**Kick-off: wave glider**

Our survey crews keep measuring stations at sea for weeks, and boat days eat the budget. We want a wave glider of our own: an unmanned vehicle with a solar-powered float and a submerged body slung beneath it that turns wave motion into thrust. We will build, run and repair it ourselves: 30 a year, at a works cost of €30,000 or less.

**Use**
- 12 kg of payload in two of our IP68 enclosures, 260 x 160 x 105 and 164 x 160 x 105 mm, plus a sensor that looks down through the float: 85 mm opening, six M5 screws on a 106 mm circle.
- 14.4 V supply, 10 W mean draw, 72 hours without sun.
- 0.5 m/s through the water in 1 m waves of 5 s.
- Nothing deeper than 5.5 m below the surface; some sites are shallow.
- Rudder: 5 N m at 11°/s, over ±30°.

**Handling**
- Each body fits a van bay 3.0 m long and 1.4 m wide.
- 140 kg at most without payload.
- One lifting point for a 3.25 t shackle (19 mm pin).
- The lower body gets set down hard on deck. Allow three times its weight.

**Loads and environment**
- The tether can snatch at 9.9 kN, up to 30° out of line with the float's upright, at sea and on the hook.
- Seas break over the deck at 3 m/s.
- Salt water, six months between services. Electronics housings to IP68.
- One hole in the hull must not sink it.

**Our shop**
We are a small machine shop with marine fitters. No single tool may cost more than €8,000, and one welder serves all our products, so keep his hours low.

---

**How deep, and what pulls**

Thrust comes from the difference in motion between float and lower body, so I start with depth. A 5 s wave is 39 m long, and its motion fades as exp(-2πz/39). At 4.2 m, half of it is left. Deeper is better, but 5.5 m is the floor and a skid must hang below the foils. I set 3.87 m between the tether's two pitch pins. With the float drawing about 205 mm, the foils run 4.2 m down and the skid 4.58 m.

On the way down only the lower body's weight drives the foils. I estimate 32 kg in water, so the thrust is at best 314 N x tan 20° = 114 N. Tether drag therefore matters. A round cable of about 20 mm would cost ½ x 1025 x 0.5² x 3.4 x 0.02 x 1.2 = 10 N at 0.5 m/s. A flat 60 x 14 strap with a drag coefficient near 0.3 costs about 2 N. I buy the strap with two 6 mm steel ropes and the cable core inside. It is pinned without a twist, because a twisted strap would stand broadside to the flow for part of its length.

**A plastic float under a 9.9 kN snatch**

Two 43 W panels give about 86 x 4/24 = 14 W over a day, enough for the 10 W as long as there are 2.8 h of full sun, plus charging losses. Laid end to end with an antenna deck between them they need 2.16 m, which sets a hull 2.52 m long and 0.52 m wide. Hand-laid shells would take too many hours at 30 a year, so I form hull and deck from ASA in two hollow tools, with mean walls of 4 and 3.5 mm. Such skins can't carry much alone. Two routed cores of rigid closed-cell foam, bonded to both shells, support them. Solid cores would bring the vehicle to about 143 kg, over the limit, so I cut chambers into them, which saves about 10 kg. The ribs between the chambers are bulkheads.

The snatch must not reach the skins at a point. Bolting through the bay floor would clamp plastic, which creeps until the bolts are loose. Instead a stainless frame sits on four steel posts that reach through floor, adhesive and an ABS keel block, so each M10 bolt pulls steel against steel. The lifting lug belongs to the same frame: (56 - 24) x 12 mm at its hole gives 26 MPa. It stands 150 mm aft of the tether so that the buffer spring lifts out past it. The price is a float that hangs bow down on the hook.

The buffer is a 35 mm stem sliding in a 90 mm bronze bush under one polyurethane spring of 400 N/mm. Fitted at 95 mm instead of 100, it starts to move at 2 kN. After 20 mm it has reached 10 kN and taken (2 + 10)/2 x 20 = 120 J, and then a steel cap lands on the housing. With the stem fully out and the tether rolled 30°, the roll pin is 141 mm from the bush: 4.95 kN x 141 mm = 698 N m, or 167 MPa.

Below the stem, a toggle with crossed pins gives ±60° of pitch and ±30° of roll. At the strap's far end a link swings ±45° between the spine plates. All these pins are 16 mm, and the eyes turn on them in flanged bronze bushes. A screwed flag stops each pin from turning or leaving, with a clip as a second keeper.

**Twelve foils in a van bay**

The 1.4 m bay allows a span of 1.2 m. I use six pairs at 200 mm pitch, 1.2 m² in all. Three pairs of double chord would give the same area, but each foil would carry twice the load at twice the distance from its pivot, four times the torque.

With the foils on their stops in a snatch, each takes about 650 N. That bends the shaft by 650 N x 276 mm = 179 N m. A solid 20 mm bar would see 228 MPa, above the 205 MPa yield of 316. A 25 x 5 mm tube sees 137 MPa, and about 152 where the lever's pin crosses it. The shafts turn in acetal bushes, which need no grease. A lever and an extension spring inside the spine centre each pair with 1.4 N m at the ±20° stops. The snatch puts 2 x 650 N x 33 mm = 43 N m on the lever, and its 6 mm pin sees 61 MPa of shear.

Moulded foils would need a tool for each shape change. At 360 a year I rout them from 35 mm phenolic laminate plate, which asks for a trailing edge of 2.5 mm and a plain drilled socket.

The spine is two laser-cut 5 mm plates, 40 mm apart, screwed to spacers and ties. Only the load frame and six small levers need the welder. Acetal legs at nose and tail carry a flat steel skid.

**Steering on a 10 W budget**

A servo motor straight on the stock would draw current to hold the rudder. A linear actuator with a self-locking screw holds it for nothing. Its 300 N drive a rack on a 40-tooth, module 1 gear: 300 N x 20 mm = 6 N m, and 4 mm/s gives 11.5°/s. The stock runs in an acetal cartridge with two O-rings, which unscrews from outside. An inductive sensor reads the angle, because a magnet would disturb the compass beside it. At the tiller a 3 mm cross pin carries 5 N m at 59 MPa.

**Wires, zinc and the order of work**

One 8 mm cable feeds the lower body. It loops past the joints at each end of the strap, and both ends of each loop are gripped, so the loops alone take up the swing. Each kind of lead on the core box has its own pin count, so no plug fits a port with another supply. Insulating bushes and shims part the aluminium steering housing from the steel spine. The spine's four zincs hold 1.08 kg: 1.08 x 660 Ah / (0.8 m² x 0.1 A/m²) = 8,900 hours.

The float is bonded first: bow block, lower core, keel block, liner, upper core, fin, deck. Then the load frame goes in from above and the stem from below, and core box and deck gear follow. Legs, stops, shafts and springs are built up on the spine's port plate, and the starboard plate closes it. Foils come off with two set screws each, and one pin, one plug and two clips part the lower body from the tether.

**Against the brief**

- Payload: the enclosures fit the bay, 260 mm wide and 140 deep, and the sensor flange its 85 mm opening. I estimate 58 kg of buoyancy to spare with 12 kg aboard. Met.
- Supply: a pack of 720 Wh would give 72 h only while it is new. This one holds 1,008 Wh in six rows of cells, and the core box reaches 43.5 mm ahead of its feet to take it. At 80% of its capacity that gives 806 Wh / 10 W = 80 h. Met at that age in mild water; whether the 8 h over are enough in cold water is to be tested, and if not, the pack needs more cells.
- Speed: not shown. The whole drag is to be summed against the mean thrust, and 0.5 m/s to be tested.
- Depth: 4.58 m, and about 5.1 m with the lower body at its 45° stop, against 5.5 m. Met.
- Rudder: ±35° against ±30°, met. Torque and speed are still open: 6 N m leaves 1 for friction, and 11.5°/s is 4% over the 11 asked. The actuator is to be timed with 5 N m on the stock, and exchanged for a stronger one if it lags. The blade is small: about 6 N at 1 m/s, 1.14 m behind the tether, is 7 N m of yaw, and a quarter of that at 0.5 m/s, so she turns slowly; if she can't hold a course, the blade must grow.
- Van bay: float 2.58 x 0.52 m with its fin, lower body 2.08 x 1.21 m, in 3.0 x 1.4 m. Met.
- Mass: my first budget was 110 kg, but the pieces add up to about 133 kg. 5% inside 140 kg, to be weighed; if it runs over, the cores' chambers must grow.
- Shackle: 24 mm hole for the 19 mm pin. Met.
- Set-down: three times 56 kg bends the skid bar to 37 MPa. The acetal legs are to be tested. On feet 40 mm wide it then tips on to its foils; that blow is to be worked out, and may call for a cradle.
- Snatch: at 30° of roll the stem stays below yield, with 167 MPa of bending and 9 of pull. The pitch pin is worse off. The side pull acts 40 mm below it, 198 N m, so one ear of the toggle carries 8.8 kN, 9.5 mm outside its bush's middle: about 210 MPa, which is at yield for 316. The same pin sits at both ends of the lower link, so all three are made of duplex steel 1.4462, which yields at about 450 MPa; otherwise a repair could put a weak one here. The toggle's ear is 6.5 mm thick and takes the side pull too: at the pin's height, 4.95 kN x 15 mm over 30 x 6.5²/6 mm³ is about 350 MPa, beyond yield. It must be thicker, or duplex as well. The 16 mm of plate above the lower link's pin is thin. Not shown to hold; the joints are to be proof-loaded. On the hook, a taut tether turns the float until lug and pitch pin are in line, about 21° in pitch and none in roll, which the lifting frame's cheeks take edgewise. Pulled 30° sideways, cheeks of 4 mm would bend far beyond yield: 2.5 kN x 58 mm over 60 x 4²/6 mm³ is about 900 MPa. So they are 12 mm thick, like the pad above and the load plate below, which has no window between them because narrow rails would twist. The side pull bends each cheek with 145 N m, and the pad, bending under the lug, adds up to 60: 205 N m over 60 x 12²/6 mm³ is 142 MPa, with 13 of pull. The lug bends with 4.95 kN x 30 mm over 56 x 12²/6 mm³, 110 MPa, and the pad sees about 136. These plates stay below yield; their welds, and the posts in the keel block, are to be proof-loaded under the same side pull. Beyond the brief, a full snatch at the 60° pitch stop would bring the stem to yield.
- Breaking seas: the mast sees about 40 N, 7 MPa at its root. An antenna deck of 4 mm would bear 5 kPa at about 40 MPa, but by plain bending it would sag some 50 mm over its 410 mm opening. So it is 8 mm thick, which leaves 10 MPa and 50 x (4/8)³ = 6 mm. To be tested.
- Six months: the spine's zincs last twelve and the skid's about ten. Bush wear is to be tested. Some 3 million waves bend the foil shafts by about 47 MPa; fatigue at their cross holes is to be worked out.
- IP68: lid cords are squeezed 23%, shaft rings 18%. Every housing is to be leak-tested.
- One hole: the largest chamber holds about 10 litres against the 58 kg reserve. Met on that estimate.
- Cost: not costed, and neither are the two forming tools against the €8,000 limit. Both are to be priced before release. Formed shells, routed foils, laser-cut plates and few welds serve it.

design.py (build123d, millimetres) builds the pieces and their assembly, and ends with product, the parts list, where each made piece names the folder of its shop programs. Its other words: bodies: what moves as one, the first standing still; joins: how the copies of a body hold; joints: a tree, each at 0 in the pose drawn; holds_by: the pair that keeps a setting, or hand, or load; stops: copies that meet at the end of a range; couples: gears, screws, belts and cables; springs: their two ends; cables: drawn only; order: each copy with the way it comes from, and how far; show: about six seconds of the product at work; stands: false if it is held, hung or bolted down; mounted: what a wall, door or bench holds; yearly: how many are made in a year; spec: the ratings, loads, sizes and flows of such a product; drives: what moves each axis; tools: tool points with their payload; balances: it walks, flies, swims or balances. Part 1 of 4:

FILE: design.py
"""Wave glider: a solar float, a flat umbilical and a submerged glider with six pairs of sprung foils and a rudder.

x points aft, y to starboard, z up."""

import functools
import math
from bisect import bisect
from typing import NamedTuple

from build123d import *


UP, DOWN, AFT, FORE, STARBOARD, PORT = (0, 0, 1), (0, 0, -1), (1, 0, 0), (-1, 0, 0), (0, 1, 0), (0, -1, 0)
COARSE = {3: 0.5, 4: 0.7, 5: 0.8, 6: 1, 8: 1.25, 10: 1.5, 12: 1.75, 16: 2, 20: 2.5}
CLEAR = {3: 3.4, 4: 4.5, 5: 5.5, 6: 6.6, 8: 9, 10: 11, 12: 13.5, 16: 16.5, 24: 24.5}
LEAD = 0.5  # lead-in chamfer of bores and shaft ends


class Holes(NamedTuple):
    """Like holes: their mouths, the way in, diameter and depth. kind: drill, ream or tap."""

    at: list
    way: tuple
    d: float
    depth: float
    kind: str = "drill"
    blind: bool = False
    fine: float = 0  # pitch of a fine thread
    lead: float = 0

    @property
    def pitch(self):
        return self.fine or COARSE[self.d]

    @property
    def pilot(self):
        return round(self.d - self.pitch + 0.01, 1) if self.kind == "tap" else self.d - 0.25 * (self.kind == "ream")

    @property
    def pilot_depth(self):
        return self.depth + (2.5 * self.pitch if self.blind and self.kind == "tap" else 0)


def grid(xs, ys):
    return [(x, y) for x in xs for y in ys]


def on(z, spots):
    return [(x, y, z) for x, y in spots]


def anode_screws(spots):
    return [(x + dx, z) for x, z in spots for dx in ANODE_SCREWS]


def rim_screws(x0, x1, half, count, ends):
    """Screws round a lid: count along each side, and at these y across each end, 5 in from the edge."""
    return grid([x0 + 23 + k * (x1 - x0 - 46) / (count - 1) for k in range(count)], (5 - half, half - 5)) + grid((x0 + 5, x1 - 5), ends)


# ---- Pivots: each bush is pressed in and trapped by its flange; the acetal ones are bored larger by their press, and close to size
PIN, BUSH_SEAT, BUSH_FLANGE, BUSH_PRESS = 12, 16, 22, 0.09  # rudder, acetal
AXLE, AXLE_BORE, AXLE_SEAT, AXLE_FLANGE = 25, 15, 30, 36  # foils, acetal on tube
JOINT_PIN, JOINT_SEAT, JOINT_FLANGE, JOINT_PRESS, JOINT_PLAY = 16, 20, 24, 0.05, 0.06  # umbilical, bronze, reamed in line once pressed
PIN_PLAY, BUSH_LENGTH, BUSH_FLANGE_T, JOINT_FLANGE_T = 0.12, 10, 3, 2
FLAG_T, FLAG_HUB, FLAG_ARM, FLAG_TIP, FLAG_SCREW = 3, 10, 20, 4.5, 4  # a screw through its flag keeps each pin from turning and from leaving
FLAG_HOLE = Holes([(FLAG_ARM, 0, -FLAG_T)], UP, FLAG_SCREW + 0.3, FLAG_T)
PIN_TAIL, PIN_CLIP, PIN_CLIP_AT = 5, (12, 23, 1.3), 0.4  # beyond the fork a clip keeps it a second time, DIN 6799 12: groove, outside, thickness
CORD, CORD_GROOVE, CORD_DEPTH, CORD_OFFSET = 3, 4, 2.3, 3.5  # lid seals, squeezed 23%
RIM, LID_T = 14, 4
CABLE, PIGTAIL, CORE_CABLE = 6, 4, 8  # the umbilical's core has a second sheath of polyurethane against chafe
PLUG_D, INLINE_L = 15.5, 84
PORT_THREAD, PORT_THREAD_L, PORT_FLATS, PORT_HEX_T, PORT_CORD, PORT_GROOVE, PLUG_L = 12, 10, 17, 6, 1.5, (15.9, 1.15), 46  # M12 x 1.5 ports, squeezed 23%

# ---- Zinc anodes. Bare 316 draws 70 to 100 mA/m2, and a kilogram gives 660 Ah
ANODE_SIZE, ANODE_SCREWS = (100, 20, 14), (-30, 30)  # one each for skid, steering housing and core box
FRAME_ANODE_SIZE = (100, 25, 16)  # four for the spine's 0.8 m2 and two for the load frame's 0.35 m2: a year or more

# ---- Float, measured from the keel above the umbilical
FLOAT_PITCH = 23
BOW, STERN, HALF_BEAM, DECK_Z = -1190, 1330, 260, 270
PLAN = [(BOW, 180, 130), (-700, HALF_BEAM, 3000), (930, HALF_BEAM, 1700), (STERN, 200, 125)]  # x, half width, corner radius
KEEL = [(-1230, 235, 0.22), (-1140, 172, 0.32), (-1040, 112, 0.45), (-900, 54, 0.56), (-700, 16, 0.63), (-450, 1, 0.65), (-200, 0, 0.65), (200, 0, 0.65),
        (450, 4, 0.66), (700, 11, 0.72), (900, 28, 0.79), (1100, 68, 0.78), (1250, 126, 0.56), (1370, 192, 0.26)]  # x, height of the keel, slope of the V
KEEL_ROUND, CHINE_R, FLARE = 70, 24, 1.5
HULL_WALL, DECK_WALL = 4, 3.5
BOND = 3  # adhesive on the shells' free faces and round what passes through them; it takes up the spread of the formed walls
HULL_TOP, SKIRT_Z, SKIRT_DRAFT, DECK_EDGE_R = 246, 226, 3, 24  # the deck laps over the hull
FLOOR_Z, BAY_DRAFT, BAY_FLOOR_R, BAY_EDGE_R = 130, 3, 20, 24
BAY = [(-802, 130, 40), (-415, 130, 60), (-355, 181, 60), (355, 181, 60), (415, 130, 60), (882, 130, 40)]  # one trough: x, half width, corner radius
WELL_X, WELL_D, WELL_BORE = 568, 170, 85  # its mouth in the hull, and the sensor's way through the bay floor
LINER_D, LINER_LIFT = 180, 9.5  # PVC pipe 180 x 5; its foot has the keel block's V, so much higher
BLANK_D, BLANK_T, BLANK_PCD = 130, 8, 106
BLANK_SCREWS = [(BLANK_PCD / 2 * math.cos(math.radians(a)), BLANK_PCD / 2 * math.sin(math.radians(a))) for a in range(30, 360, 60)]
BLANK_HOLES = Holes(on(BLANK_T, BLANK_SCREWS + [(0, 0)]), DOWN, CLEAR[5], BLANK_T)  # the middle one drains the bay
FOAM_Z, FOAM_TOP = FLOOR_Z - DECK_WALL, DECK_Z - DECK_WALL  # the two foam cores meet under the bay floor
FOAM_INSET, FOAM_LAND, FOAM_EDGE_R, FOAM_CORNER = 14, 4, 21, 11  # upright sides inside the deck's outline, the lower core's rim, top edges, inside corners
INSERT_POCKET, BOW_POCKET, BOW_POCKET_Z = (30, 16), (BOW - 20, -1054, -49, 49, FOAM_CORNER), 223  # room in the foam
# The cores are chambered, and their ribs are bulkheads: a hole in the hull floods one chamber. From x, to x, and to each side from y, to y
LOWER_CHAMBERS = [(-985, -850, 0, 70), (-820, -660, 0, 140), (-630, -430, 0, 180), (-400, -245, 0, 185), (-215, -100, 0, 185), (100, 260, 0, 185), (290, 450, 0, 180), (690, 800, 0, 150)]
UPPER_CHAMBERS = [(-985, -850, 0, 175), (-820, -660, 156, 200), (-630, -430, 156, 220), (445, 660, 156, 222), (690, 880, 156, 222), (910, 1070, 35, 202), (1100, 1260, 35, 160)]
BOW_EYE_X, BOW_EYE_L, BOW_EYE_D, BOW_EYE_H, BOW_EYE_CROWN, BOW_EYE_T, BOW_EYE_COLLAR = -1140, 17, 22, 14, 9, 8, 2  # a low eye for a 6 mm tag line
BOW_EYE_HOLE = Holes([(0, BOW_EYE_T / 2, 6.5)], PORT, 7, BOW_EYE_T)
BOW_BLOCK, BOW_BLOCK_T, BOW_BLOCK_R = (-45, 45, -26, 70), 25, 15  # it spreads a 1 kN pull on the eye over 85 cm2 of skin
TRUNK_AT, TRUNK_D, TRUNK_Z = (8, -85), 40, (16, 136)
GLAND, GLAND_PITCH, GLAND_THREAD_L, GLAND_FLATS, GLAND_H = 20, 1.5, 12, 27, 24  # it grips the lead, so that nothing slides in the trunk or pulls on the plug
TRUNK_BORE, BELL_R, BELL_ANGLE, BELL_LIP = GLAND - GLAND_PITCH, 25, 50, 1  # the plug passes the bore; the lead bends over three diameters at the mouth
TRUNK_THREAD = Holes([(0, 0, TRUNK_Z[1])], DOWN, GLAND, GLAND_THREAD_L + 3, "tap", fine=GLAND_PITCH)
FIN_T, FIN_EDGE_R, FIN_SLOT, FIN_TOP = 10, 4, (860, 1235), DECK_Z - DECK_WALL
FIN = [(690, -48, 7), (FIN_SLOT[0], 12, 7), (FIN_SLOT[0], 70, 20), (1105, FIN_TOP, 20), (FIN_SLOT[1], FIN_TOP, 8), (FIN_SLOT[1], 104, 7), (1320, 112, 90),
       (1398, 55, 60), (1372, -70, 150), (1165, -170, 350), (900, -120, 600)]
FIN_BOLT_X, FIN_COLLAR = (1135, 1205), (4.5, 25)  # the adhesive rises inside the hull, between fin and foam: width, height
FIN_WINDOWS = [(80, 1170, 178), (70, 1075, 158), (60, 995, 112)]  # they lighten the root: diameter, x, z
FIN_HOLES = Holes([(x, FIN_TOP, 0) for x in FIN_BOLT_X], PORT, 6, 22, "tap", True)
INSERT_D, INSERT_FLANGE, INSERT_L = 9, 26, 18

# ---- Load frame and snatch buffer
BLOCK_L, BLOCK_HALF, BLOCK_V, BLOCK_ROUND, BLOCK_RIM, BLOCK_HEAD, BLOCK_POCKET = 140, 125, 28, 135, 14, 26, 30  # a bulkhead from keel to bay floor
BLOCK_TOP = FLOOR_Z - DECK_WALL - BOND
HOUSING_D, BARREL_D, BARREL_Z = 60, 68, 88  # the housing's foot, and the spring's barrel above it
BLOCK_BORES, BLOCK_STEP = [(HOUSING_D + 0.3, 0, 0), (TRUNK_D + 0.2, *TRUNK_AT)], (BARREL_D + 0.3, BARREL_Z - 1)
LOAD_X, LOAD_HALF, LOAD_T, LOAD_EAR = 192, 60, 12, 16
LOAD_BOLT, LOAD_BOLT_AT = 10, (55, 70)  # tightened to 35 N m, steel on steel; the snatch at 30 degrees of roll puts 4.4 kN on a post, 8 MPa under its flange
LOAD_BOLTS = grid(*((-v, v) for v in LOAD_BOLT_AT))
LOAD_POST_D, LOAD_POST_L, LOAD_FLANGE, LOAD_FLANGE_T, LOAD_FLATS = 18, DECK_WALL + BOND + BLOCK_HEAD, 34, 5, 29.6  # a flat lies against the block and keeps it from turning
LOAD_POST_HOLE = Holes([(0, 0, 0)], DOWN, LOAD_BOLT, 22, "tap", True)
BLOCK_HOLES = Holes(on(BLOCK_TOP, LOAD_BOLTS), DOWN, LOAD_POST_D + 0.25, BLOCK_HEAD)
BOW_BLOCK_BACK = -LOAD_POST_L - LOAD_FLANGE_T  # a fifth post takes the bow eye
BOW_BLOCK_FACE = BOW_BLOCK_BACK + BOW_BLOCK_T
BOW_BLOCK_HOLE = Holes([(0, 0, BOW_BLOCK_FACE)], DOWN, BLOCK_HOLES.d, BOW_BLOCK_T - LOAD_FLANGE_T)
LOAD_TOP = FLOOR_Z + LOAD_T
EYE_X, EYE_R, EYE_H, EYE_HOLE, EYE_T = 150, 28, 30, 24, 12  # takes the pin of a 3.25 t shackle
PAD_L, PAD_HALF, PAD_T, CHEEK_T, CHEEK_Y = 72, 60, 12, 12, 42  # a snatch 30 degrees sideways bends the cheeks: 142 MPa
CHEEK_H = DECK_Z - PAD_T - LOAD_TOP
CHEEK = [(-60, 0), (EYE_X + 34, 0), (EYE_X + 30, CHEEK_H), (EYE_X - 30, CHEEK_H), (-60, 28, 10)]
CHEEK_WINDOW, CHEEK_ANODE_AT = (46, 136, 70), (112, 20)
PIN_DROP, BUFFER_TRAVEL = 85, 20
STEM_D, STEM_PLAY, STEM_NECK, STEM_EYE_R, STEM_EYE_W = 35, 0.1, 42, 15, 32.4
STEM_SHOULDER, STEM_NECK_TOP, STEM_BLEND, STEM_FILLET = 18, 81, 2, 3
GUIDE_D, GUIDE_L, GUIDE_PRESS, SEAT_BORE, SEAT_T = 48, 90, 0.05, 17.5, 13
STEM_TOP = STEM_NECK_TOP + GUIDE_L - 2
STEM_KEY, STEM_KEY_Z, STEM_KEY_SEAT, GUIDE_KEYWAY = (10, 8, 50), STEM_NECK_TOP + 48, 12.5, (10.1, 20.8)  # DIN 6885 A 10 x 8, sliding in the bush; it lies where roll doesn't bend the stem
HOUSING_FLANGE, HOUSING_BORE, HOUSING_FLANGE_T, HOUSING_FOOT = 74, 61.5, 6, STEM_NECK_TOP - PIN_DROP
GUIDE_TOP = HOUSING_FOOT + GUIDE_L
STEM_BOLT, STEM_BOLT_THREAD, STEM_BOLT_SHOULDER, STEM_BOLT_HEAD = 12, 18, (16, 120), (24, 11, 8)  # ISO 7379 16 x 120; head: diameter, height, key
CAP_T, CAP_BORE = 10, CLEAR[STEM_BOLT_SHOULDER[0]]
BUFFER_Z, CAP_Z = GUIDE_TOP + SEAT_T, STEM_TOP - PIN_DROP + STEM_BOLT_SHOULDER[1] - CAP_T
BUFFER_D, BUFFER_BORE = 50, 17  # ISO 10069, 100 free and 95 fitted: 2 kN; 10 kN and 120 J at full travel, when it has swelled to 59
HOUSING_TOP = CAP_Z - BUFFER_TRAVEL  # the cap lands on its rim
STEM_BOLT_HOLE = Holes([(0, 0, STEM_TOP)], DOWN, STEM_BOLT, STEM_BOLT_THREAD + 3, "tap", True)
STEM_EYE_HOLE = Holes([(0, STEM_EYE_W / 2, 0)], PORT, JOINT_SEAT, STEM_EYE_W, "ream", lead=LEAD)

# ---- Deck gear
PANEL_L, PANEL_HALF, PANEL_T, PANEL_X, PANEL_LEAD_X = 680, 185, 4, (-730, 745), 170
PANEL_SCREWS, PANEL_BOX = grid((-280, 0, 280), (-171, 171)), (50, 40, 16)
BAY_COVER_T, BAY_COVER_WINDOWS = 5, (60, grid((-295, -215), (-120, -40, 40, 120)))  # the windows lie over the solid deck
HATCH_X, HATCH_HALF, HATCH_T = (-380, 395), 230, 8
HATCH_SCREWS = grid((-350, 8, 366), (-217, 217))
MAST_AT, SWITCH_AT, SATCOM_AT, GNSS_AT = (-85, 0), (60, -135), (60, 135), (300, -120)
MAST_D, MAST_FOOT, MAST_H, MAST_BORE, STUD, STUD_PITCH, STUD_L = 30, 44, 150, 17, 24, 1.5, 24  # the leads' 15.5 plugs pass mast, deck and nuts
HATCH_HOLES = [Holes(on(HATCH_T, HATCH_SCREWS), DOWN, CLEAR[5], HATCH_T), Holes(on(HATCH_T, [MAST_AT, SWITCH_AT, SATCOM_AT, GNSS_AT]), DOWN, CLEAR[STUD], HATCH_T)]
BAY_COVER_HOLES = Holes(on(BAY_COVER_T, PANEL_SCREWS), DOWN, CLEAR[5], BAY_COVER_T)
EYE_WINDOW = (78, 34)
PAYLOAD_HALF, PAYLOAD_H, PAYLOAD_FOOT, PAYLOAD_FOOT_T = 80, 105, 102, 5
PAYLOADS = [(-645, 260), (772, 164)]  # middle, length
PAYLOAD_SOCKET_Y, PAYLOAD_SOCKET_Z = 58, 70


def payload_screws(length):
    return grid((20 - length / 2, length / 2 - 20), (-92, 92))


# ---- Core box
CORE_X, CORE_L, CORE_HALF, CORE_H, CORE_FLOOR, CORE_CORNER = -228, 208, 134, 100, 10, 10.5
CORE_FRONT = -147.5  # the box reaches ahead of its feet, for the pack's six rows of cells
CORE_FOOT, CORE_FOOT_T = 155, 12
CORE_RELIEF = 5  # what the outer pockets leave of floor and walls
FLOOR_RELIEF, WALL_RELIEF, SIDE_RELIEFS = (-90, 6, -120, 120, 12), (-118, 118, 12, 84, 12), {-1: (-88, 88, 18, 84, 12), 1: (-88, 88, 18, 64, 12)}  # to starboard under the valve
CORE_FEET, CORE_ANODE_Y = grid((-60, 60), (-144, 144)), -145
CORE_LID_SCREWS = rim_screws(CORE_FRONT, CORE_L / 2, CORE_HALF, 4, (-102, -34, 34, 102))
CORE_PORT_Y, VENT_AT = [25 * k for k in range(4, -5, -1)], (25, 78)
CORE_PORT_Z = [(64, 84)[k % 2] for k in range(len(CORE_PORT_Y))]  # two staggered rows leave 34 for fingers on each side of a plug
CUSHION, CUSHION_GAP, CUSHION_X, CUSHION_Y = (40, 20, 6), 4.2, -55, (-70, 70)  # sponge on every side of the pack and over it, squeezed 30%: it takes up 1 mm either way
BATTERY_L, BATTERY_HALF, BATTERY_H, BATTERY_LOOP = 135, 115.7, 76, (25, 110, 9, 1.2)  # its lifting loop: width, span, height, thickness
BATTERY_X = (CORE_FRONT + RIM + CUSHION_GAP, CORE_FRONT + RIM + CUSHION_GAP + BATTERY_L)
STRAP_T, STRAP_W, STRAP_R, STRAP_FOOT, STRAP_ARM, STRAP_Y, STRAP_SCREW_X = 3, 20, 3, 32, 78, (-98, 98), 23
STRAP_X, STRAP_H = BATTERY_X[1] + CUSHION_GAP, BATTERY_H + CUSHION_GAP
CORE_BOARD_X, CORE_BOARD_SIZE, CORE_POST = 51, (70, 178), 30
CORE_BOARD_HOLES = grid((-30, 30), (-83, 8, 83))
CHARGER_AT, CHARGER_SIZE, CHARGER_SCREWS = (52, -38), (60, 76, 24), [(-24, -31), (24, 31)]
MODEM_AT, MODEM_SIZE, MODEM_SCREWS = (52, 45), (46, 46, 14), [(-18, -18), (18, 18)]
CORE_M3 = [(CORE_BOARD_X + x, y) for x, y in CORE_BOARD_HOLES] + [(a + x, b + y) for (a, b), spots in ((CHARGER_AT, CHARGER_SCREWS), (MODEM_AT, MODEM_SCREWS)) for x, y in spots]
CORE_HOLES = dict(
    lid=Holes(on(CORE_H, CORE_LID_SCREWS), DOWN, 4, 9.5, "tap", True),
    feet=Holes(on(0, CORE_FEET), UP, CLEAR[5], CORE_FOOT_T),
    anode=Holes(on(0, grid(ANODE_SCREWS, [CORE_ANODE_Y])), UP, 6, CORE_FOOT_T, "tap"),
    floor=Holes(on(CORE_FLOOR, CORE_M3 + grid([STRAP_X + STRAP_SCREW_X], STRAP_Y)), DOWN, 3, 6.8, "tap", True),
    ports=Holes([(CORE_L / 2, y, z) for y, z in zip(CORE_PORT_Y, CORE_PORT_Z)], FORE, PORT_THREAD, RIM, "tap", fine=1.5),
    vent=Holes([(VENT_AT[0], CORE_HALF, VENT_AT[1])], PORT, PORT_THREAD, RIM, "tap", fine=1.5))
CORE_LEADS = ["satcom", "fore panel", "fore payload", "aft panel", "aft payload", "mast", "GNSS", "switch", "umbilical"]  # in the order of the ports
CORE_PLUGS = {lead: (12, 0.8 * y) for lead, y in zip(CORE_LEADS[1:], CORE_PORT_Y[1:])} | {"modem": (-8, 78), "charger": (-14, -76), "battery": (-24, -52)}
BOARD_T, BOARD_CORNER = 1.6, 3

# ---- Umbilical and its ends
UPPER_PIN_Z, LOWER_PIN_Z, TOGGLE_L, UPPER_LINK_L, LINK_L = 4292, 419, 40, 73, 206  # lengths from pin to pin
PITCH_RANGE, ROLL_RANGE, SWING_RANGE = 60, 30, 45
EAR_R, FORK_OUT, FORK_ROOT, FORK_FILLET, FORK_PLAY = 15, 50, 17, 6.5, 0.4
BUSH_ROOM = 2 * JOINT_FLANGE_T + 0.6  # a fork is so much wider than its bushed eye
SQUARE_END = FORK_ROOT - 0.1  # a tongue that is so long bears on its fork's root, and can't roll
TOGGLE_IN, TOGGLE_ROOT, TOGGLE_CORNER, TOGGLE_WEB = STEM_EYE_W + BUSH_ROOM, STEM_EYE_R + 0.3, 3.2, TOGGLE_L - EAR_R - 0.3
UPPER_LINK_W, UPPER_LINK_IN = 40, 25
TONGUE = UPPER_LINK_IN - BUSH_ROOM
LINK_W, LINK_T, LINK_WINDOW = 28, 35, (-9, 9, 42, LINK_L - 26, 9)
CLIP_ARM, CLIP_WALL, CLIP_FOOT_T = 15, 1.3, 1.2  # lined P-clips hold the lead where its bights begin
LINK_CLIP_RISE, COVER_CLIP_TURN = 30, 45  # the lower bight's clips aim it up and to starboard, so that it stands clear of foils and cover
TOGGLE_HOLES = dict(pitch=Holes([(0, FORK_OUT / 2, 0)], PORT, JOINT_PIN, FORK_OUT, "ream", lead=LEAD),
                    flag=Holes([(0, -FORK_OUT / 2, -FLAG_ARM)], STARBOARD, FLAG_SCREW, 7, "tap", True),
                    roll=Holes([(TONGUE / 2, 0, -TOGGLE_L)], FORE, JOINT_SEAT, TONGUE, "ream", lead=LEAD))
UPPER_LINK_HOLES = dict(pins=Holes([(-UPPER_LINK_W / 2, 0, z) for z in (0, -UPPER_LINK_L)], AFT, JOINT_PIN, UPPER_LINK_W, "ream", lead=LEAD),
                        flags=Holes([(-UPPER_LINK_W / 2, 0, z) for z in (-FLAG_ARM, FLAG_ARM - UPPER_LINK_L)], AFT, FLAG_SCREW, 7, "tap", True),
                        clip=Holes([(-13, -EAR_R, -UPPER_LINK_L / 2)], STARBOARD, 5, 9, "tap", True))
LINK_HOLES = dict(eye=Holes([(0, LINK_T / 2, 0)], PORT, JOINT_SEAT, LINK_T, "ream", lead=LEAD),
                  pin=Holes([(-LINK_W / 2, 0, LINK_L)], AFT, JOINT_PIN, LINK_W, "ream", lead=LEAD),
                  clip=Holes([(8, LINK_T / 2, 110)], PORT, 5, LINK_T / 2 - LINK_WINDOW[1], "tap"))
# Both rope sockets, the collar above and the junction box below, are measured from the boot's face
SOCKET_HALF, SOCKET_T, SOCKET_TAPER, SOCKET_SHOULDER, COLLAR_PIN_Z, JUNCTION_PIN_Z = 35, 25, 50, 62, 83, 92
ROPE, ROPE_X, FERRULE_D, FERRULE_L = 6, 18.5, 13, 29  # each rope ends in a swaged stop
ROPE_POCKET, ROPE_SLOT, CORE_LANE, ROPE_ROOM = (-29.5, 29.5, 16, 48, 4.2), 7, 11, 0.5  # the stops bear on the pocket's wall with 76 MPa
CLAMP_T, CLAMP_SCREWS = 5, [(s * x, z) for s in (-1, 1) for x, z in ((29, 8), (18, 55))]
CLAMP_SEAT = SOCKET_T / 2 - CLAMP_T
CLAMP_HOLES = Holes([(x, CLAMP_SEAT, z) for x, z in CLAMP_SCREWS], PORT, 4, 9, "tap", True)
COLLAR_HOLE = Holes([((FORK_PLAY - UPPER_LINK_IN) / 2, 0, COLLAR_PIN_Z)], AFT, JOINT_PIN, UPPER_LINK_IN - FORK_PLAY, "ream", lead=LEAD)
JUNCTION_HOLES = dict(pin=Holes([(FORK_OUT / 2, 0, JUNCTION_PIN_Z)], FORE, JOINT_PIN, FORK_OUT, "ream", lead=LEAD),
                      flag=Holes([(FORK_OUT / 2, 0, JUNCTION_PIN_Z - FLAG_ARM)], FORE, FLAG_SCREW, 7, "tap", True))
STRAP_SECTION, BOOT_L, BOOT_ROOT, BOOT_TIP = (60, 14), 170, (74, 30), (66, 21)
STRAP_Z = (LOWER_PIN_Z + LINK_L + JUNCTION_PIN_Z, UPPER_PIN_Z - TOGGLE_L - UPPER_LINK_L - COLLAR_PIN_Z)

# ---- Glider, measured from the underside of the skid below the umbilical
SPINE_Z, SPINE_X, SPINE_GAP, PLATE_T, COVER_T = (345, 435), (-690, 773), 40, 5, 1.5
SPINE_HALF = SPINE_GAP / 2 + PLATE_T
AXLE_Z = sum(SPINE_Z) / 2
FOIL_PITCH, FOIL_PAIRS, FOIL_STOP, DROOP = 200, 6, 20, 14
AXLE_X = [FOIL_PITCH * (k - (FOIL_PAIRS - 1) / 2) for k in range(FOIL_PAIRS)]
THRUST_T, END_PLAY = 4, 0.5
FOIL_ROOT = SPINE_HALF + BUSH_FLANGE_T + THRUST_T + END_PLAY
FOIL = [(0, -42, 148, 17.5, 0.95), (140, -42, 148, 17.5, 0.8), (280, -41, 146, 13.4, 0), (390, -39, 142, 9.8, 0), (465, -34, 132, 7.8, 0), (518, -25, 115, 6.5, 0), (551, -11, 92, 5.5, 0),
        (570, 12, 62, 4.2, 0)]  # along the span: leading edge and trailing edge from the pivot, thickness of the NACA section, and the share by which it swells over the shaft
FOIL_PLATE, FOIL_TRAILING_T, FOIL_SWELL_W, SOCKET_L = 35, 2.5, 26, 117
FOIL_SCREWS, FOIL_SCREW, FOIL_SCREW_L = (20, 42), 6, 45  # cross screws along the chord, in the neutral plane of foil and shaft; they go in by the leading edge
FOIL_SPOT = (FOIL[0][1] - 20, FOIL[0][1] + 6, -20, FOIL_SCREWS[-1] + 14, 9)  # a flat on the leading edge, where the screws' holes start
FOIL_HOLES = dict(socket=Holes([(0, 0, 0)], STARBOARD, AXLE, SOCKET_L, "ream", True, lead=LEAD),
                  screws=Holes([(FOIL_SPOT[1], y, 0) for y in FOIL_SCREWS], AFT, FOIL_SCREW + 0.1, FOIL_SCREW_L / 2 - FOIL_SPOT[1] + 1, blind=True))
AXLE_HALF = 148  # the 9.9 kN snatch puts 650 N on each foil, which bends the shaft by 180 N m: 137 MPa; a wave's 225 N gives 47 MPa
AXLE_END_BORE = (20, 60)  # where the foil has taken the load over: diameter, depth
COLLAR_D, COLLAR_T, COLLAR_SCREW_L = 44, 10, 10
LEVER_L, LEVER_HUB, LEVER_TIP, LEVER_T, LEVER_Y, ANCHOR = 42, 18, 6, 10, -9, 135
LEVER_PIN, LEVER_PIN_L, SPRING_D, SPRING_WIRE = 6, 36, 16, 2
HOOK_L = 15  # long open hooks: the mouth passes a roller's seat, and the coils clear its flanges
ROLLER_BORE, ROLLER_SEAT, ROLLER_D, ROLLER_W, ROLLER_GROOVE = 8, 11.6, 15, 7.6, 2.65  # each hook lies on a bronze roller, which turns on its post and bonds the spring to the zincs
POST_SPIGOT, POST_END, POST_CLIP, ANCHOR_D = 6, 6.5, (7, 14, 0.9), 12  # DIN 6799 7: groove, outside, thickness
PIN_WAY = Vector(AFT).rotate(Axis.Z, 30)  # the lever's pin lies near the shaft's neutral plane
AXLE_HOLES = [Holes([(-AXLE / 2, 0, s * (FOIL_ROOT + y)) for s in (-1, 1) for y in FOIL_SCREWS], AFT, FOIL_SCREW, AXLE, "tap"),
              Holes([tuple(Vector(0, 0, -LEVER_Y) - PIN_WAY * AXLE / 2)], tuple(PIN_WAY), LEVER_PIN, AXLE)]
LEVER_HOLES = [Holes([(0, 0, LEVER_T)], DOWN, AXLE, LEVER_T, "ream", lead=LEAD), Holes([(LEVER_L, 0, LEVER_T)], DOWN, POST_SPIGOT, LEVER_T, "ream", lead=0.3),
               Holes([tuple(Vector(0, 0, LEVER_T / 2) - PIN_WAY * (LEVER_HUB + 1))], tuple(PIN_WAY), LEVER_PIN, 48)]
SPACER_D, STOP_D, STOP_ARM, SLEEVE_D, SLEEVE_L = 14, 10, 30, 18, 32  # stops and anchors are screwed to the port plate before the spine is closed
STOP_HEAD, STOP_FLATS, ANCHOR_FLATS, FLATS_L = 14, 12, 10, 7  # a spanner holds each against its screws
SPACER_HOLES, STOP_HOLES = ([Holes([(0, 0, s * SPINE_GAP / 2)], (0, 0, -s), d, depth, "tap", True) for s in (1, -1)] for d, depth in ((8, 13), (5, 8.5)))
LEVER_FLANK = math.degrees(math.asin((LEVER_HUB - LEVER_TIP) / LEVER_L))
FOIL_STOP_AT = Vector(STOP_ARM, LEVER_HUB + SLEEVE_D / 2).rotate(Axis.Z, FOIL_STOP - LEVER_FLANK)
SWING_STOP_AT = Vector(LINK_W / 2 + SLEEVE_D / 2, 25).rotate(Axis.Z, -SWING_RANGE)
STOPS = [(x + FOIL_STOP_AT.X, AXLE_Z + s * FOIL_STOP_AT.Y) for x in AXLE_X for s in (-1, 1)] + [(s * SWING_STOP_AT.X, LOWER_PIN_Z + SWING_STOP_AT.Y) for s in (-1, 1)]
NOSE_SPACERS, STRUT_SPACERS = [(-660, 368), (-570, 368), (-570, 412)], [(592, 358), (678, 358)]
SPACERS, ANCHORS = NOSE_SPACERS + STRUT_SPACERS, [(x + ANCHOR, AXLE_Z) for x in AXLE_X]
SPINE_ANODES = [(x + 120, 359) for x in AXLE_X[0:3:2]]  # inside both plates
TIE_X, TIE_W, TIE_H, TIE_BOLT, TIE_SCREW = (-405, -205, 85, 256, 456, 660), 25, 20, -5, 7
TIE_HOLES = [Holes([(TIE_BOLT, SPINE_GAP / 2, -TIE_H / 2 - 2)], PORT, 8, SPINE_GAP, "tap"), Holes([(TIE_SCREW, 0, 0)], DOWN, 5, TIE_H, "tap")]
CLIP_X = [x + TIE_SCREW for x in TIE_X[2:5]]  # under the cover's screws: two for the umbilical's lead, one for the socket that it plugs into
INLINE_X = CLIP_X[-1] - INLINE_L / 4
TAIL_BOLTS, TAIL_BUSH = [(720, 357), (720, 381), (762, 369)], (10, 4.8, 18, 2)  # insulating bush: diameter, length, flange, its thickness
SPINE_BOLTS = SPACERS + [(x + TIE_BOLT, SPINE_Z[1] - TIE_H / 2 - 2) for x in TIE_X]
CREST_Z, CREST_HALF, CREST_FOOT = LOWER_PIN_Z + 1.5 * JOINT_PIN, 16, 44  # between the covers the top edge swells a little over the link's pin
CREST = [(CREST_FOOT, SPINE_Z[1], 10), (CREST_HALF, CREST_Z, 40)]
CREST += [(-x, z, r) for x, z, r in reversed(CREST)]
SPINE = [(SPINE_X[0], SPINE_Z[0], 6), (SPINE_X[1], SPINE_Z[0], 2), (SPINE_X[1], SPINE_Z[1], 2), *CREST, (-585, SPINE_Z[1], 30), (SPINE_X[0], 390, 10)]
SPINE_PIN_HOLE = Holes([(0, LOWER_PIN_Z, PLATE_T)], DOWN, JOINT_PIN, PLATE_T, "ream", lead=LEAD)
SPINE_FLAG_HOLE = Holes([(0, LOWER_PIN_Z - FLAG_ARM, PLATE_T)], DOWN, FLAG_SCREW, PLATE_T, "tap")
SPINE_SEATS = Holes(on(PLATE_T, grid(AXLE_X, [AXLE_Z])), DOWN, AXLE_SEAT, PLATE_T, "ream", lead=LEAD)
COVER_FRONT, COVER_GAP = -575, 46  # the link swings between the covers
GROMMET_AT, GROMMET_SLOT, GROMMET_WALL = (580, 6), (46, 22), 2.5  # both ends of the steering lead pass it
FRAME_EDGE_R, SKID_X, SKID_H, SKID_T, LAP = 6, (-480, 285), 80, 8, 40
NOSE = [(-545, SPINE_Z[1], 8), (-588, SPINE_Z[1], 30), (-760, 365, 120), (-875, 150, 110), (-765, 25, 200), (-600, 0, 200), (SKID_X[0], 0, 7), (SKID_X[0], SKID_H, 7),
        (-555, SKID_H, 20), (-595, 200, 150), (-545, SPINE_Z[0], 60)]
STRUT = [(SKID_X[1], 0, 7), (372, 0, 25), (614, 245, 25), (614, SPINE_Z[0], 9), (698, SPINE_Z[0], 7), (698, 372, 7), (598, 372, 30), (556, 364, 8), (556, 288, 25),
         (356, SKID_H, 20), (SKID_X[1], SKID_H, 7)]
SKID_BOLTS = [grid([SKID_X[0] - LAP / 2], (20, 60)), grid([SKID_X[1] + LAP / 2], (20, 60))]
TRIM_AT, TRIM_D, TRIM_T = [(-745, 185), (-680, 85)], 90, 25
NOSE_LAP, STRUT_LAP = (SKID_X[0] - LAP - 0.3, SKID_X[0] + 10, -20, SKID_H + 20), (SKID_X[1] - 10, SKID_X[1] + LAP + 0.3, -20, SKID_H + 20)
NOSE_HOLES, STRUT_HOLES = ([Holes(on(SPINE_GAP, spacers), DOWN, SPACER_D + 0.25, SPINE_GAP), Holes(on(SPINE_GAP, bolts), DOWN, CLEAR[8], SPINE_GAP)]
                           for spacers, bolts in ((NOSE_SPACERS, SKID_BOLTS[0] + TRIM_AT), (STRUT_SPACERS, SKID_BOLTS[1])))
TRIM_HOLE = Holes([(0, 0, 0)], UP, 8, 16, "tap", True)
BEACON_X, BEACON_D, MOUNT_SIZE, MOUNT_BORE_DEPTH, MOUNT_SCREWS = 158, 40, (82, 66, 60), 48, grid((-31, 31), [0])
MOUNT_HOLES = [Holes(on(MOUNT_SIZE[2], MOUNT_SCREWS), DOWN, CLEAR[5], MOUNT_SIZE[2]), Holes([(0, 0, MOUNT_SIZE[2] - MOUNT_BORE_DEPTH)], DOWN, 8, MOUNT_SIZE[2] - MOUNT_BORE_DEPTH),
               Holes([(0, MOUNT_SIZE[1] / 2, 40)], PORT, 6, 14, "tap")]
SKID_ANODE_X, BODY_ANODE_X, LAP_DEPTH = -400, -120, (SPINE_GAP + SKID_T) / 2
SKID_HOLES = dict(laps=Holes([(x, SKID_T / 2, z) for x, z in sum(SKID_BOLTS, [])], PORT, 8, SKID_T, "tap"),
                  anode=Holes([(SKID_ANODE_X + x, SKID_T / 2, SKID_H / 2) for x in ANODE_SCREWS], PORT, 6, SKID_T, "tap"),
                  beacon=Holes([(BEACON_X + x, y, SKID_H) for x, y in MOUNT_SCREWS], DOWN, 5, 11, "tap", True))

# ---- Steering unit, measured from the rudder's axis on the housing's underside
RUDDER_X, RUDDER_RANGE = 975, 35
BODY_X, BODY_HALF, BODY_H, BODY_FLOOR, BODY_CORNER, BODY_TAIL_R = (-195, 71), 41, 85, 21, 8.5, 20  # the blade swings round the tail's corners
SHIM_T, TANG_X, TANG_H = 1, 704 - RUDDER_X, 47
TANG_PLAY = 0.15  # a side, for the anodising, the shim's glue and the way in; the plates' free ends spring in by what is left
TANG_HALF = SPINE_GAP / 2 - SHIM_T - TANG_PLAY
TANG_BOLTS = [(x - RUDDER_X, z - SPINE_Z[0]) for x, z in TAIL_BOLTS]
BODY_LID_SCREWS = rim_screws(*BODY_X, BODY_HALF, 6, (-17, 17))
MODULE, TEETH, BACKLASH, GEAR_T = 1, 40, 0.08, 11
PITCH_R, GEAR_Z = MODULE * TEETH / 2, BODY_FLOOR + 2.5  # on a nylon washer
KEY, KEY_L, KEY_SEAT, KEY_TOP = 4, 10, 3.5, 7.8  # DIN 6885 A 4 x 4
RACK_T, RACK_BACK, RACK_HEAD, RACK_END, RACK_TEETH, ROD_Y, ROD_Z = 14, BODY_HALF - RIM - 0.1, (-51, -36), 25, 13, 13, 31
SLOT_NECK, SLOT_HEAD, SLOT_STEP = 5.6, 14, 4
ROD_END = RACK_HEAD[0] - 4.1
ACTUATOR_X, ACTUATOR_Y, ACTUATOR_H, ROD_D, ACTUATOR_SCREWS = (-160, -78), (-10, 24), 20, 10, grid((-153, -85), [-4])
SUPPORT_X, SUPPORT_Z, SUPPORT_T, LEG_D, LEGS = (-30, 36), BODY_FLOOR + RACK_T + 0.2, 10, 10, [(-23, -20), (23, -20), (29, 10)]
SUPPORT_TOP = SUPPORT_Z + SUPPORT_T
DOWEL, DOWEL_L, DOWEL_DEPTH, DOWEL_AT = 4, 30, 8, (30, -6)  # with the cavity's walls it sets the upper bush over the lower
SEAT_H, SEAT_SCREWS, SENSOR_PLUG_X = 13, grid((-17, 17), [0]), -9
SUPPORT_HOLES = [Holes([(0, 0, SUPPORT_TOP)], DOWN, BUSH_SEAT, SUPPORT_T, "ream", lead=LEAD), Holes(on(SUPPORT_TOP, LEGS), DOWN, CLEAR[4], SUPPORT_TOP - BODY_FLOOR),
                 Holes(on(SUPPORT_TOP, SEAT_SCREWS), DOWN, 3, SUPPORT_T, "tap"), Holes(on(SUPPORT_TOP, [DOWEL_AT]), DOWN, DOWEL, SUPPORT_T, "ream", lead=0.3)]
STEER_BOARD_X, STEER_BOARD_SIZE, STEER_POST, STEER_BOARD_HOLES = -120, (110, 52), 30, grid((-49, 49), (-22, 22))
STEER_PLUGS = dict(umbilical=(-22, 0), motor=(32, -19), angle=(45, -7), compass=(45, 9))
COMPASS_X, COMPASS_SIZE, COMPASS_SCREWS = 48, (13, 36, 15), grid([0], (-13, 13))
BODY_PORT_Z, BODY_VENT_X = 59, -45
JOURNAL, JOURNAL_PLAY, CARTRIDGE_D, CARTRIDGE_FLANGE, CARTRIDGE_FLANGE_T, CARTRIDGE_SCREWS = 14, 0.1, 24, 52, 5, grid((-15, 15), (-15, 15))
SEAL_Z, SEAL_CORD, SEAL_ROOT, SEAL_GROOVE = (10.5, 15.5), 2, 17.2, 2.65  # in the cartridge, squeezed 18% on the journal
FACE_SEAL, FACE_GROOVE = 28, (33.4, 1.5)  # under the cartridge's flange, squeezed 25%
BODY_HOLES = dict(
    lid=Holes(on(BODY_H, BODY_LID_SCREWS), DOWN, 4, 9.5, "tap", True),
    floor_m4=Holes(on(BODY_FLOOR, ACTUATOR_SCREWS + LEGS), DOWN, 4, 12, "tap", True),
    floor_m3=Holes(on(BODY_FLOOR, [(STEER_BOARD_X + x, y) for x, y in STEER_BOARD_HOLES] + [(COMPASS_X + x, y) for x, y in COMPASS_SCREWS]), DOWN, 3, 7, "tap", True),
    cartridge=Holes([(0, 0, 0)], UP, CARTRIDGE_D, BODY_FLOOR, "ream", lead=LEAD),
    flange=Holes(on(0, CARTRIDGE_SCREWS), UP, 4, 8.5, "tap", True),
    dowel=Holes(on(BODY_FLOOR, [DOWEL_AT]), DOWN, DOWEL, DOWEL_DEPTH, "ream", True),
    tang=Holes([(x, TANG_HALF, z) for x, z in TANG_BOLTS], PORT, 8, 2 * TANG_HALF, "tap"),
    port=Holes([(BODY_X[0], 0, BODY_PORT_Z)], AFT, PORT_THREAD, RIM, "tap", fine=1.5),
    vent=Holes([(BODY_VENT_X, BODY_HALF, BODY_PORT_Z)], PORT, PORT_THREAD, RIM, "tap", fine=1.5),
    anode=Holes([(BODY_ANODE_X + x, BODY_HALF, BODY_FLOOR / 2) for x in ANODE_SCREWS], PORT, 6, 13, "tap", True))
STOCK_D, STOCK_TAIL_D, STOCK_END, SHAFT_PLAY, SHAFT_TOP = 20, 9, -53, 0.06, 55  # under its collar and the tiller's seat the stock ends in a thin tail
STOCK_TOP = -CARTRIDGE_FLANGE_T - 0.1
CARTRIDGE_HOLES = Holes(on(-CARTRIDGE_FLANGE_T, CARTRIDGE_SCREWS), UP, CLEAR[4], CARTRIDGE_FLANGE_T)
CLIP_Z, SHAFT_CLIP = SUPPORT_TOP + BUSH_FLANGE_T + 0.1, (9, 18.5, 1.1)  # DIN 6799 9: groove, outside, thickness
TILLER_T, TILLER_TOP, TILLER_HUB, TILLER_TIP, TILLER_PIN, TILLER_SCREWS = 8, -8, 12, 8, 3, (85, 109)  # it reaches aft under the housing
TILLER_Z = TILLER_TOP - TILLER_T
TILLER_HOLES = [Holes([(0, 0, TILLER_T)], DOWN, PIN, TILLER_T, "ream", lead=LEAD), Holes([(0, TILLER_HUB, TILLER_T / 2)], PORT, TILLER_PIN, 2 * TILLER_HUB),
                Holes(on(TILLER_T, grid(TILLER_SCREWS, [0])), DOWN, CLEAR[5], TILLER_T)]
STOCK_HOLE = Holes([(0, PIN / 2, TILLER_Z + TILLER_T / 2)], PORT, TILLER_PIN, PIN)

# ---- Rudder, behind the housing: a clear blade in slots of two lugs and an end piece; corners are x, z, radius
BLADE_T, BLADE_X, BLADE_Z, LUG_T, LUG_EDGE_R, LUG_SLOT = 5, (77, 198), (5, 81), 16, 2, 5.2
BLADE = [(BLADE_X[0], BLADE_Z[0], 2), (119, BLADE_Z[0], 10), (150, 27, 80), (BLADE_X[1], 42, 2), (BLADE_X[1], BLADE_Z[1], 2), (BLADE_X[0], BLADE_Z[1], 2)]
LUGS = {"Lower lug": dict(corners=[(BLADE_X[0], TILLER_TOP, 4), (118, TILLER_TOP, 4), (124, 21, 5), (BLADE_X[0], 21, 4)], slot=(60, 140, BLADE_Z[0], 40), bolts=[(88, 13), (110, 13)]),
        "Upper lug": dict(corners=[(BLADE_X[0], 58, 4), (108, 58, 8), (118, 71, 12), (170, 71, 4), (170, BODY_H, 4), (BLADE_X[0], BODY_H, 4)], slot=(60, 190, 40, BLADE_Z[1]), bolts=[(86, 69), (102, 69)]),
        "End piece": dict(corners=[(176, 35, 6), (244, 37, 8), (252, 95, 6), (230, 95, 8), (218, BODY_H, 12), (176, BODY_H, 6)], slot=(160, BLADE_X[1], 20, 100), bolts=[(187, 50), (187, 71)])}
BLADE_BOLTS = [at for lug in LUGS.values() for at in lug["bolts"]]
BLADE_HOLES = Holes(on(BLADE_T, BLADE_BOLTS), DOWN, CLEAR[4], BLADE_T)
LUG_FOOT_HOLES = Holes([(x, TILLER_TOP, 0) for x in TILLER_SCREWS], STARBOARD, 5, BLADE_Z[0] - TILLER_TOP, "tap")

# ---- Profiles of turned pieces: radius, z
_p, _s = (AXLE - PIN_PLAY) / 2, (STEM_D - STEM_PLAY) / 2
RUDDER_BUSH_OUT, FOIL_BUSH_OUT, JOINT_BUSH_OUT = (
    [(d / 2 - LEAD, BUSH_LENGTH), (d / 2, BUSH_LENGTH - LEAD), (d / 2, 0), (flange / 2, 0), (flange / 2, -thick)]
    for d, flange, thick in ((BUSH_SEAT + BUSH_PRESS, BUSH_FLANGE, BUSH_FLANGE_T), (AXLE_SEAT + BUSH_PRESS, AXLE_FLANGE, BUSH_FLANGE_T), (JOINT_SEAT + JOINT_PRESS, JOINT_FLANGE, JOINT_FLANGE_T)))
STEM_OUT = [(_s - 1, STEM_TOP), (_s, STEM_TOP - 1), (_s, STEM_NECK_TOP, STEM_BLEND), (STEM_NECK / 2, STEM_NECK_TOP), (STEM_NECK / 2, -STEM_EYE_R - 0.5)]
BOW_EYE_OUT = [(LOAD_BOLT / 2 - 1, -BOW_EYE_L), (LOAD_BOLT / 2, 1 - BOW_EYE_L), (LOAD_BOLT / 2, 0), (BOW_EYE_D / 2, 0), (BOW_EYE_D / 2, BOW_EYE_H, BOW_EYE_CROWN)]
BOW_EYE_RELIEF = (7.8, -3, 0)
_d, _b, _t = HOUSING_D / 2, BARREL_D / 2, LOAD_TOP + HOUSING_FLANGE_T
HOUSING_OUT = [(_d - 1.5, HOUSING_FOOT), (_d, HOUSING_FOOT + 1.5), (_d, BARREL_Z), (_b, BARREL_Z + _b - _d), (_b, LOAD_TOP), (HOUSING_FLANGE / 2, LOAD_TOP), (HOUSING_FLANGE / 2, _t), (_b, _t),
               (_b, HOUSING_TOP)]
HOUSING_IN = [(HOUSING_BORE / 2 + LEAD, HOUSING_TOP), (HOUSING_BORE / 2, HOUSING_TOP - LEAD), (HOUSING_BORE / 2, BUFFER_Z)]
HOUSING_FOOT_IN = [(GUIDE_D / 2 + LEAD, HOUSING_FOOT), (GUIDE_D / 2, HOUSING_FOOT + LEAD), (GUIDE_D / 2, GUIDE_TOP), (SEAT_BORE / 2, GUIDE_TOP), (SEAT_BORE / 2, BUFFER_Z)]
GUIDE_OUT = [((GUIDE_D + GUIDE_PRESS) / 2 - 1, GUIDE_L), ((GUIDE_D + GUIDE_PRESS) / 2, GUIDE_L - 2), ((GUIDE_D + GUIDE_PRESS) / 2, 0)]
GUIDE_MOUTH = [(STEM_D / 2 + 0.75 * STEM_BLEND, 0), (STEM_D / 2, 0.75 * STEM_BLEND)]
CAP_OUT = [(_b - 1, CAP_T), (_b, CAP_T - 1), (_b, 0)]
LOAD_POST_OUT = [(LOAD_POST_D / 2 - LEAD, 0), (LOAD_POST_D / 2, -LEAD), (LOAD_POST_D / 2, -LOAD_POST_L), (LOAD_FLANGE / 2, -LOAD_POST_L), (LOAD_FLANGE / 2, -LOAD_POST_L - LOAD_FLANGE_T)]
_m = TRUNK_D / 2 - BELL_LIP

TRUNK_BELL = [(_m, TRUNK_Z[0]), (TRUNK_BORE / 2, TRUNK_Z[0] + (_m - TRUNK_BORE / 2) / math.tan(math.radians(BELL_ANGLE)), BELL_R), (TRUNK_BORE / 2, TRUNK_Z[0] + BELL_R)]
_h = SPINE_GAP / 2
SPACER_OUT = [(SPACER_D / 2 - LEAD, _h), (SPACER_D / 2, _h - LEAD), (SPACER_D / 2, 0)]  # one half
STOP_OUT = [(STOP_D / 2 - LEAD, -_h), (STOP_D / 2, LEAD - _h), (STOP_D / 2, _h - FLATS_L), (STOP_HEAD / 2, _h - FLATS_L), (STOP_HEAD / 2, _h)]
_f, _g, _k = LEVER_Y + LEVER_T / 2, ROLLER_BORE / 2 - 0.05, POST_SPIGOT / 2 - 0.02
POST_OUT = [(_k - LEAD, _f - LEVER_T), (_k, _f - LEVER_T + LEAD), (_k, _f), (_g, _f), (_g, POST_END - LEAD), (_g - LEAD, POST_END)]
ANCHOR_OUT = [(_g - LEAD, _h), (_g, _h - LEAD), (_g, _f), (ANCHOR_D / 2, _f), (ANCHOR_D / 2, -_h)]
POST_GROOVE = (POST_CLIP[0], -_f, 0.05 + POST_CLIP[2] - _f)
AXLE_OUT = [(_p - 0.8, AXLE_HALF), (_p, AXLE_HALF - 0.8), (_p, 0)]  # one half
_r, _q = (PIN - SHAFT_PLAY) / 2, (JOURNAL - JOURNAL_PLAY) / 2
SHAFT_OUT = [(_r - 0.8, SHAFT_TOP), (_r, SHAFT_TOP - 1.5), (_r, BODY_FLOOR), (_q, BODY_FLOOR - 3), (_q, STOCK_TOP), (STOCK_D / 2, STOCK_TOP)]  # keyway and groove pass the seals without touching
_e = STOCK_TAIL_D / 2
STOCK_OUT = [(_e - 1, STOCK_END), (_e, STOCK_END + 1), (_e, TILLER_Z - 3), (_r, TILLER_Z - 1), (_r, TILLER_TOP), (STOCK_D / 2, TILLER_TOP)]
SHAFT_GROOVE = (SHAFT_CLIP[0], CLIP_Z, CLIP_Z + SHAFT_CLIP[2] + 0.05)
_c = CARTRIDGE_D / 2 - 0.02
CARTRIDGE_OUT = [(_c - LEAD, BODY_FLOOR), (_c, BODY_FLOOR - LEAD), (_c, 0), (CARTRIDGE_FLANGE / 2, 0), (CARTRIDGE_FLANGE / 2, -CARTRIDGE_FLANGE_T)]
SEAL_GROOVES = [(SEAL_ROOT, z - SEAL_GROOVE / 2, z + SEAL_GROOVE / 2) for z in SEAL_Z]
TARGET_HOLE = Holes([(0, 0, SHAFT_TOP)], DOWN, 3, 8, "tap", True)
CONNECTOR_OUT = [(2, -10), (2.5, -9.5), (2.5, 0), (5, 0), (5, 4.1 + 2 * SLOT_STEP - 0.1)]
CONNECTOR_GROOVES = [(3.8, -2, 0), (5, 4, 4.2 + SLOT_STEP)]  # thread relief; the neck has 0.2 of play in the rack
MAST_OUT = [(STUD / 2 - 1.2, MAST_H + 16), (STUD / 2, MAST_H + 14.8), (STUD / 2, MAST_H), (MAST_D / 2, MAST_H), (MAST_D / 2, 34), (MAST_FOOT / 2, 8), (MAST_FOOT / 2, 0)]
MAST_STUD = [(STUD / 2 - 1.2, -STUD_L), (STUD / 2, 1.2 - STUD_L), (STUD / 2, 0), (MAST_FOOT / 2, 0)]
MAST_RELIEFS = [(21.7, MAST_H, MAST_H + 4), (21.7, -4, 0)]


# ---------------------------------------------------------------- sketches and features


def outline(points):
    """A face through these corners; a third number rounds the corner."""
    runs = []
    for k, (x, y, *r) in enumerate(points):
        corner = Vector(x, y)
        a, b = ((Vector(*points[j % len(points)][:2]) - corner).normalized() for j in (k - 1, k + 1))
        if not r or not r[0]:
            runs.append([corner])
            continue
        half = math.radians(a.get_angle(b)) / 2
        reach, crown = r[0] / math.tan(half), r[0] / math.sin(half) - r[0]
        runs.append([corner + a * reach, corner + (a + b).normalized() * crown, corner + b * reach])
    edges = [Edge.make_three_point_arc(*run) for run in runs if len(run) == 3]
    edges += [Edge.make_line(a[-1], b[0]) for a, b in zip(runs, runs[1:] + runs[:1]) if (a[-1] - b[0]).length > 1e-6]
    face = Face(Wire(edges))
    return face if face.normal_at().Z > 0 else -face


def rect(x0, x1, y0, y1, r=0):
    return outline([(x0, y0, r), (x1, y0, r), (x1, y1, r), (x0, y1, r)])


def disc(d, x=0, y=0):
    return Face(Wire.make_circle(d / 2, Plane((x, y, 0))))


def teardrop(hub, tip, length):
    """Two radii, length apart along x, and their tangents."""
    flank = math.asin((hub - tip) / length)
    side = lambda x: (hub - x * math.sin(flank)) / math.cos(flank)
    end = length + tip
    return outline([(-hub, -side(-hub), hub), (end, -side(end), tip), (end, side(end), tip), (-hub, side(-hub), hub)])


def raise_(sketch, lo, hi, plane=Plane.XY, mode=Mode.ADD):
    """Extrudes a sketch, or several, from lo to hi along the plane's normal."""
    faces = sketch if isinstance(sketch, list) else [sketch]
    extrude([plane.offset(lo) * face for face in faces], hi - lo, dir=plane.z_dir, mode=mode)


def sink(sketch, lo, hi, plane=Plane.XY):
    raise_(sketch, lo, hi, plane, Mode.SUBTRACT)


def across(sketch, y0, y1, mode=Mode.ADD):
    """Extrudes a side view (x, z) from y0 to y1."""
    raise_(sketch, -y1, -y0, Plane.XZ, mode)


def spin(profile, bore=0, mode=Mode.ADD):
    """Revolves a profile about z, closed along the axis or a bore."""
    revolve(Plane.XZ * outline([*profile, (bore / 2, profile[-1][1]), (bore / 2, profile[0][1])]), Axis.Z, mode=mode)


def both_ends(half):
    return half[:-1] + [(r, -z) for r, z in half[-2::-1]]


def groove(d, lo, hi):
    spin([(40, lo), (40, hi)], d, Mode.SUBTRACT)


def between_flats(width):
    return rect(-width, width, -width / 2, width / 2)


def flats(width, lo, hi):
    """Two flats, this far apart across y."""
    sink([rect(-width, width, s * width / 2, s * width) for s in (-1, 1)], lo, hi)


def drill(*tables):
    for holes in tables:
        r, depth = holes.d / 2, holes.depth
        profile = [(r + holes.lead, 0), (r, holes.lead)] if holes.lead else [(r, 0)]
        profile += [(r, depth)]
        if holes.pilot_depth > depth:
            profile += [(holes.pilot / 2, depth), (holes.pilot / 2, holes.pilot_depth)]
        tip = holes.pilot_depth + 0.3 * holes.pilot * holes.blind
        tool = Solid.revolve(Plane.XZ * outline([*profile, (0, tip), (0, 0)]), 360, Axis.Z)
        add([Plane(at, z_dir=holes.way) * tool for at in holes.at], mode=Mode.SUBTRACT)


def pierce(spots, d, lo, hi):
    sink([disc(d, x, y) for x, y in spots], lo, hi)


def round_faces(part, r):
    """Rounds the outer edges of a flat piece's two faces."""
    faces = part.faces().filter_by(Plane.XY).sort_by(Axis.Z)
    fillet([*faces[0].outer_wire().edges(), *faces[-1].outer_wire().edges()], r)


def ear(r, half, angle, length):
    """The side of a fork: round about its pin, with two facets that meet a shoulder r + 0.3 away when it has swung by the angle."""
    lean = math.radians(angle - math.degrees(0.3 * math.cos(math.radians(angle)) / (half - r * math.sin(math.radians(angle)))))
    side = (r - half * math.sin(lean)) / math.cos(lean)
    return [(0, r / math.cos(lean), r), (-half, side), (-half, -length), (half, -length), (half, side)]


def seal_line(x0, x1, half, corner, grow):
    """The outline that lies this far outside a housing's cavity."""
    return rect(x0 + RIM - grow, x1 - RIM + grow, RIM - half - grow, half - RIM + grow, corner + grow)


def housing_cavity(x0, x1, half, corner, floor, top):
    sink(seal_line(x0, x1, half, corner, 0), floor, top)
    outer, inner = (seal_line(x0, x1, half, corner, CORD_OFFSET + s * CORD_GROOVE / 2) for s in (1, -1))
    sink(Face(outer.outer_wire(), [inner.outer_wire()]), top - CORD_DEPTH, top)


# ---------------------------------------------------------------- float


def between(rows, x):
    """The values at x, on smooth curves through the rows."""
    k = min(max(bisect([row[0] for row in rows], x) - 1, 0), len(rows) - 2)
    h = rows[k + 1][0] - rows[k][0]
    t = (x - rows[k][0]) / h

    def rate(i, c):
        a, b = rows[max(i - 1, 0)], rows[min(i + 1, len(rows) - 1)]
        return h * (b[c] - a[c]) / (b[0] - a[0])

    return [(1 + 2 * t) * (1 - t) ** 2 * rows[k][c] + t * (1 - t) ** 2 * rate(k, c) + t * t * (3 - 2 * t) * rows[k + 1][c] + t * t * (t - 1) * rate(k + 1, c) for c in range(1, len(rows[0]))]


def bottom_z(x, y, inset=0):
    def z(x, y):
        keel, slope = between(KEEL, x)
        return keel + slope * (math.hypot(y, KEEL_ROUND) - KEEL_ROUND)

    return z(x, y) + inset * math.hypot(1, z(x + 0.5, y) - z(x - 0.5, y), z(x, y + 0.5) - z(x, y - 0.5))


def mirrored(side, grow):
    """An outline from the corners of its starboard side, grown outward."""
    face = outline([(x, -y, r) for x, y, r in side] + side[::-1])
    return Face(face.outer_wire().offset_2d(grow))


def plan(inset):
    """The deck's outline at the hull's rim, drawn in by inset."""
    return mirrored(PLAN, -inset)


def lean(angle, height):
    return height * math.tan(math.radians(angle))


def drafted(low, z0, high, z1):
    return Solid.make_loft([Pos(0, 0, z0) * low.outer_wire(), Pos(0, 0, z1) * high.outer_wire()], ruled=True)


@functools.cache
def above_bottom(inset):
    """What lies above the lofted V bottom."""
    ys = [-280, -220, -160, -110, -70, -35, 0, 35, 70, 110, 160, 220, 280]
    stations = [KEEL[0][0] + k * (KEEL[-1][0] - KEEL[0][0]) / 20 for k in range(21)]
    sections = []
    for x in stations:
        v = [(x, y, bottom_z(x, y, inset)) for y in ys]
        sections.append(Wire([Edge.make_spline(v, parameters=ys), *Wire.make_polygon([v[-1], (x, ys[-1], 420), (x, ys[0], 420), v[0]], close=False).edges()]))
    return Solid.make_loft(sections)


@functools.cache
def hull_body(inset, top):
    """The solid hull up to top, inset from its outer skin: V bottom, flared sides and a rounded chine."""
    with BuildPart() as body:
        add(above_bottom(inset))
        extrude(Pos(0, 0, -20) * plan(inset + DECK_WALL + BOND + lean(FLARE, HULL_TOP + 20)), 400, dir=UP, taper=-FLARE, mode=Mode.INTERSECT)
        fillet(min(body.faces(), key=lambda f: f.bounding_box().min.Z).edges(), CHINE_R - inset)
        split(bisect_by=Plane.XY.offset(top), keep=Keep.BOTTOM)
    return body.part
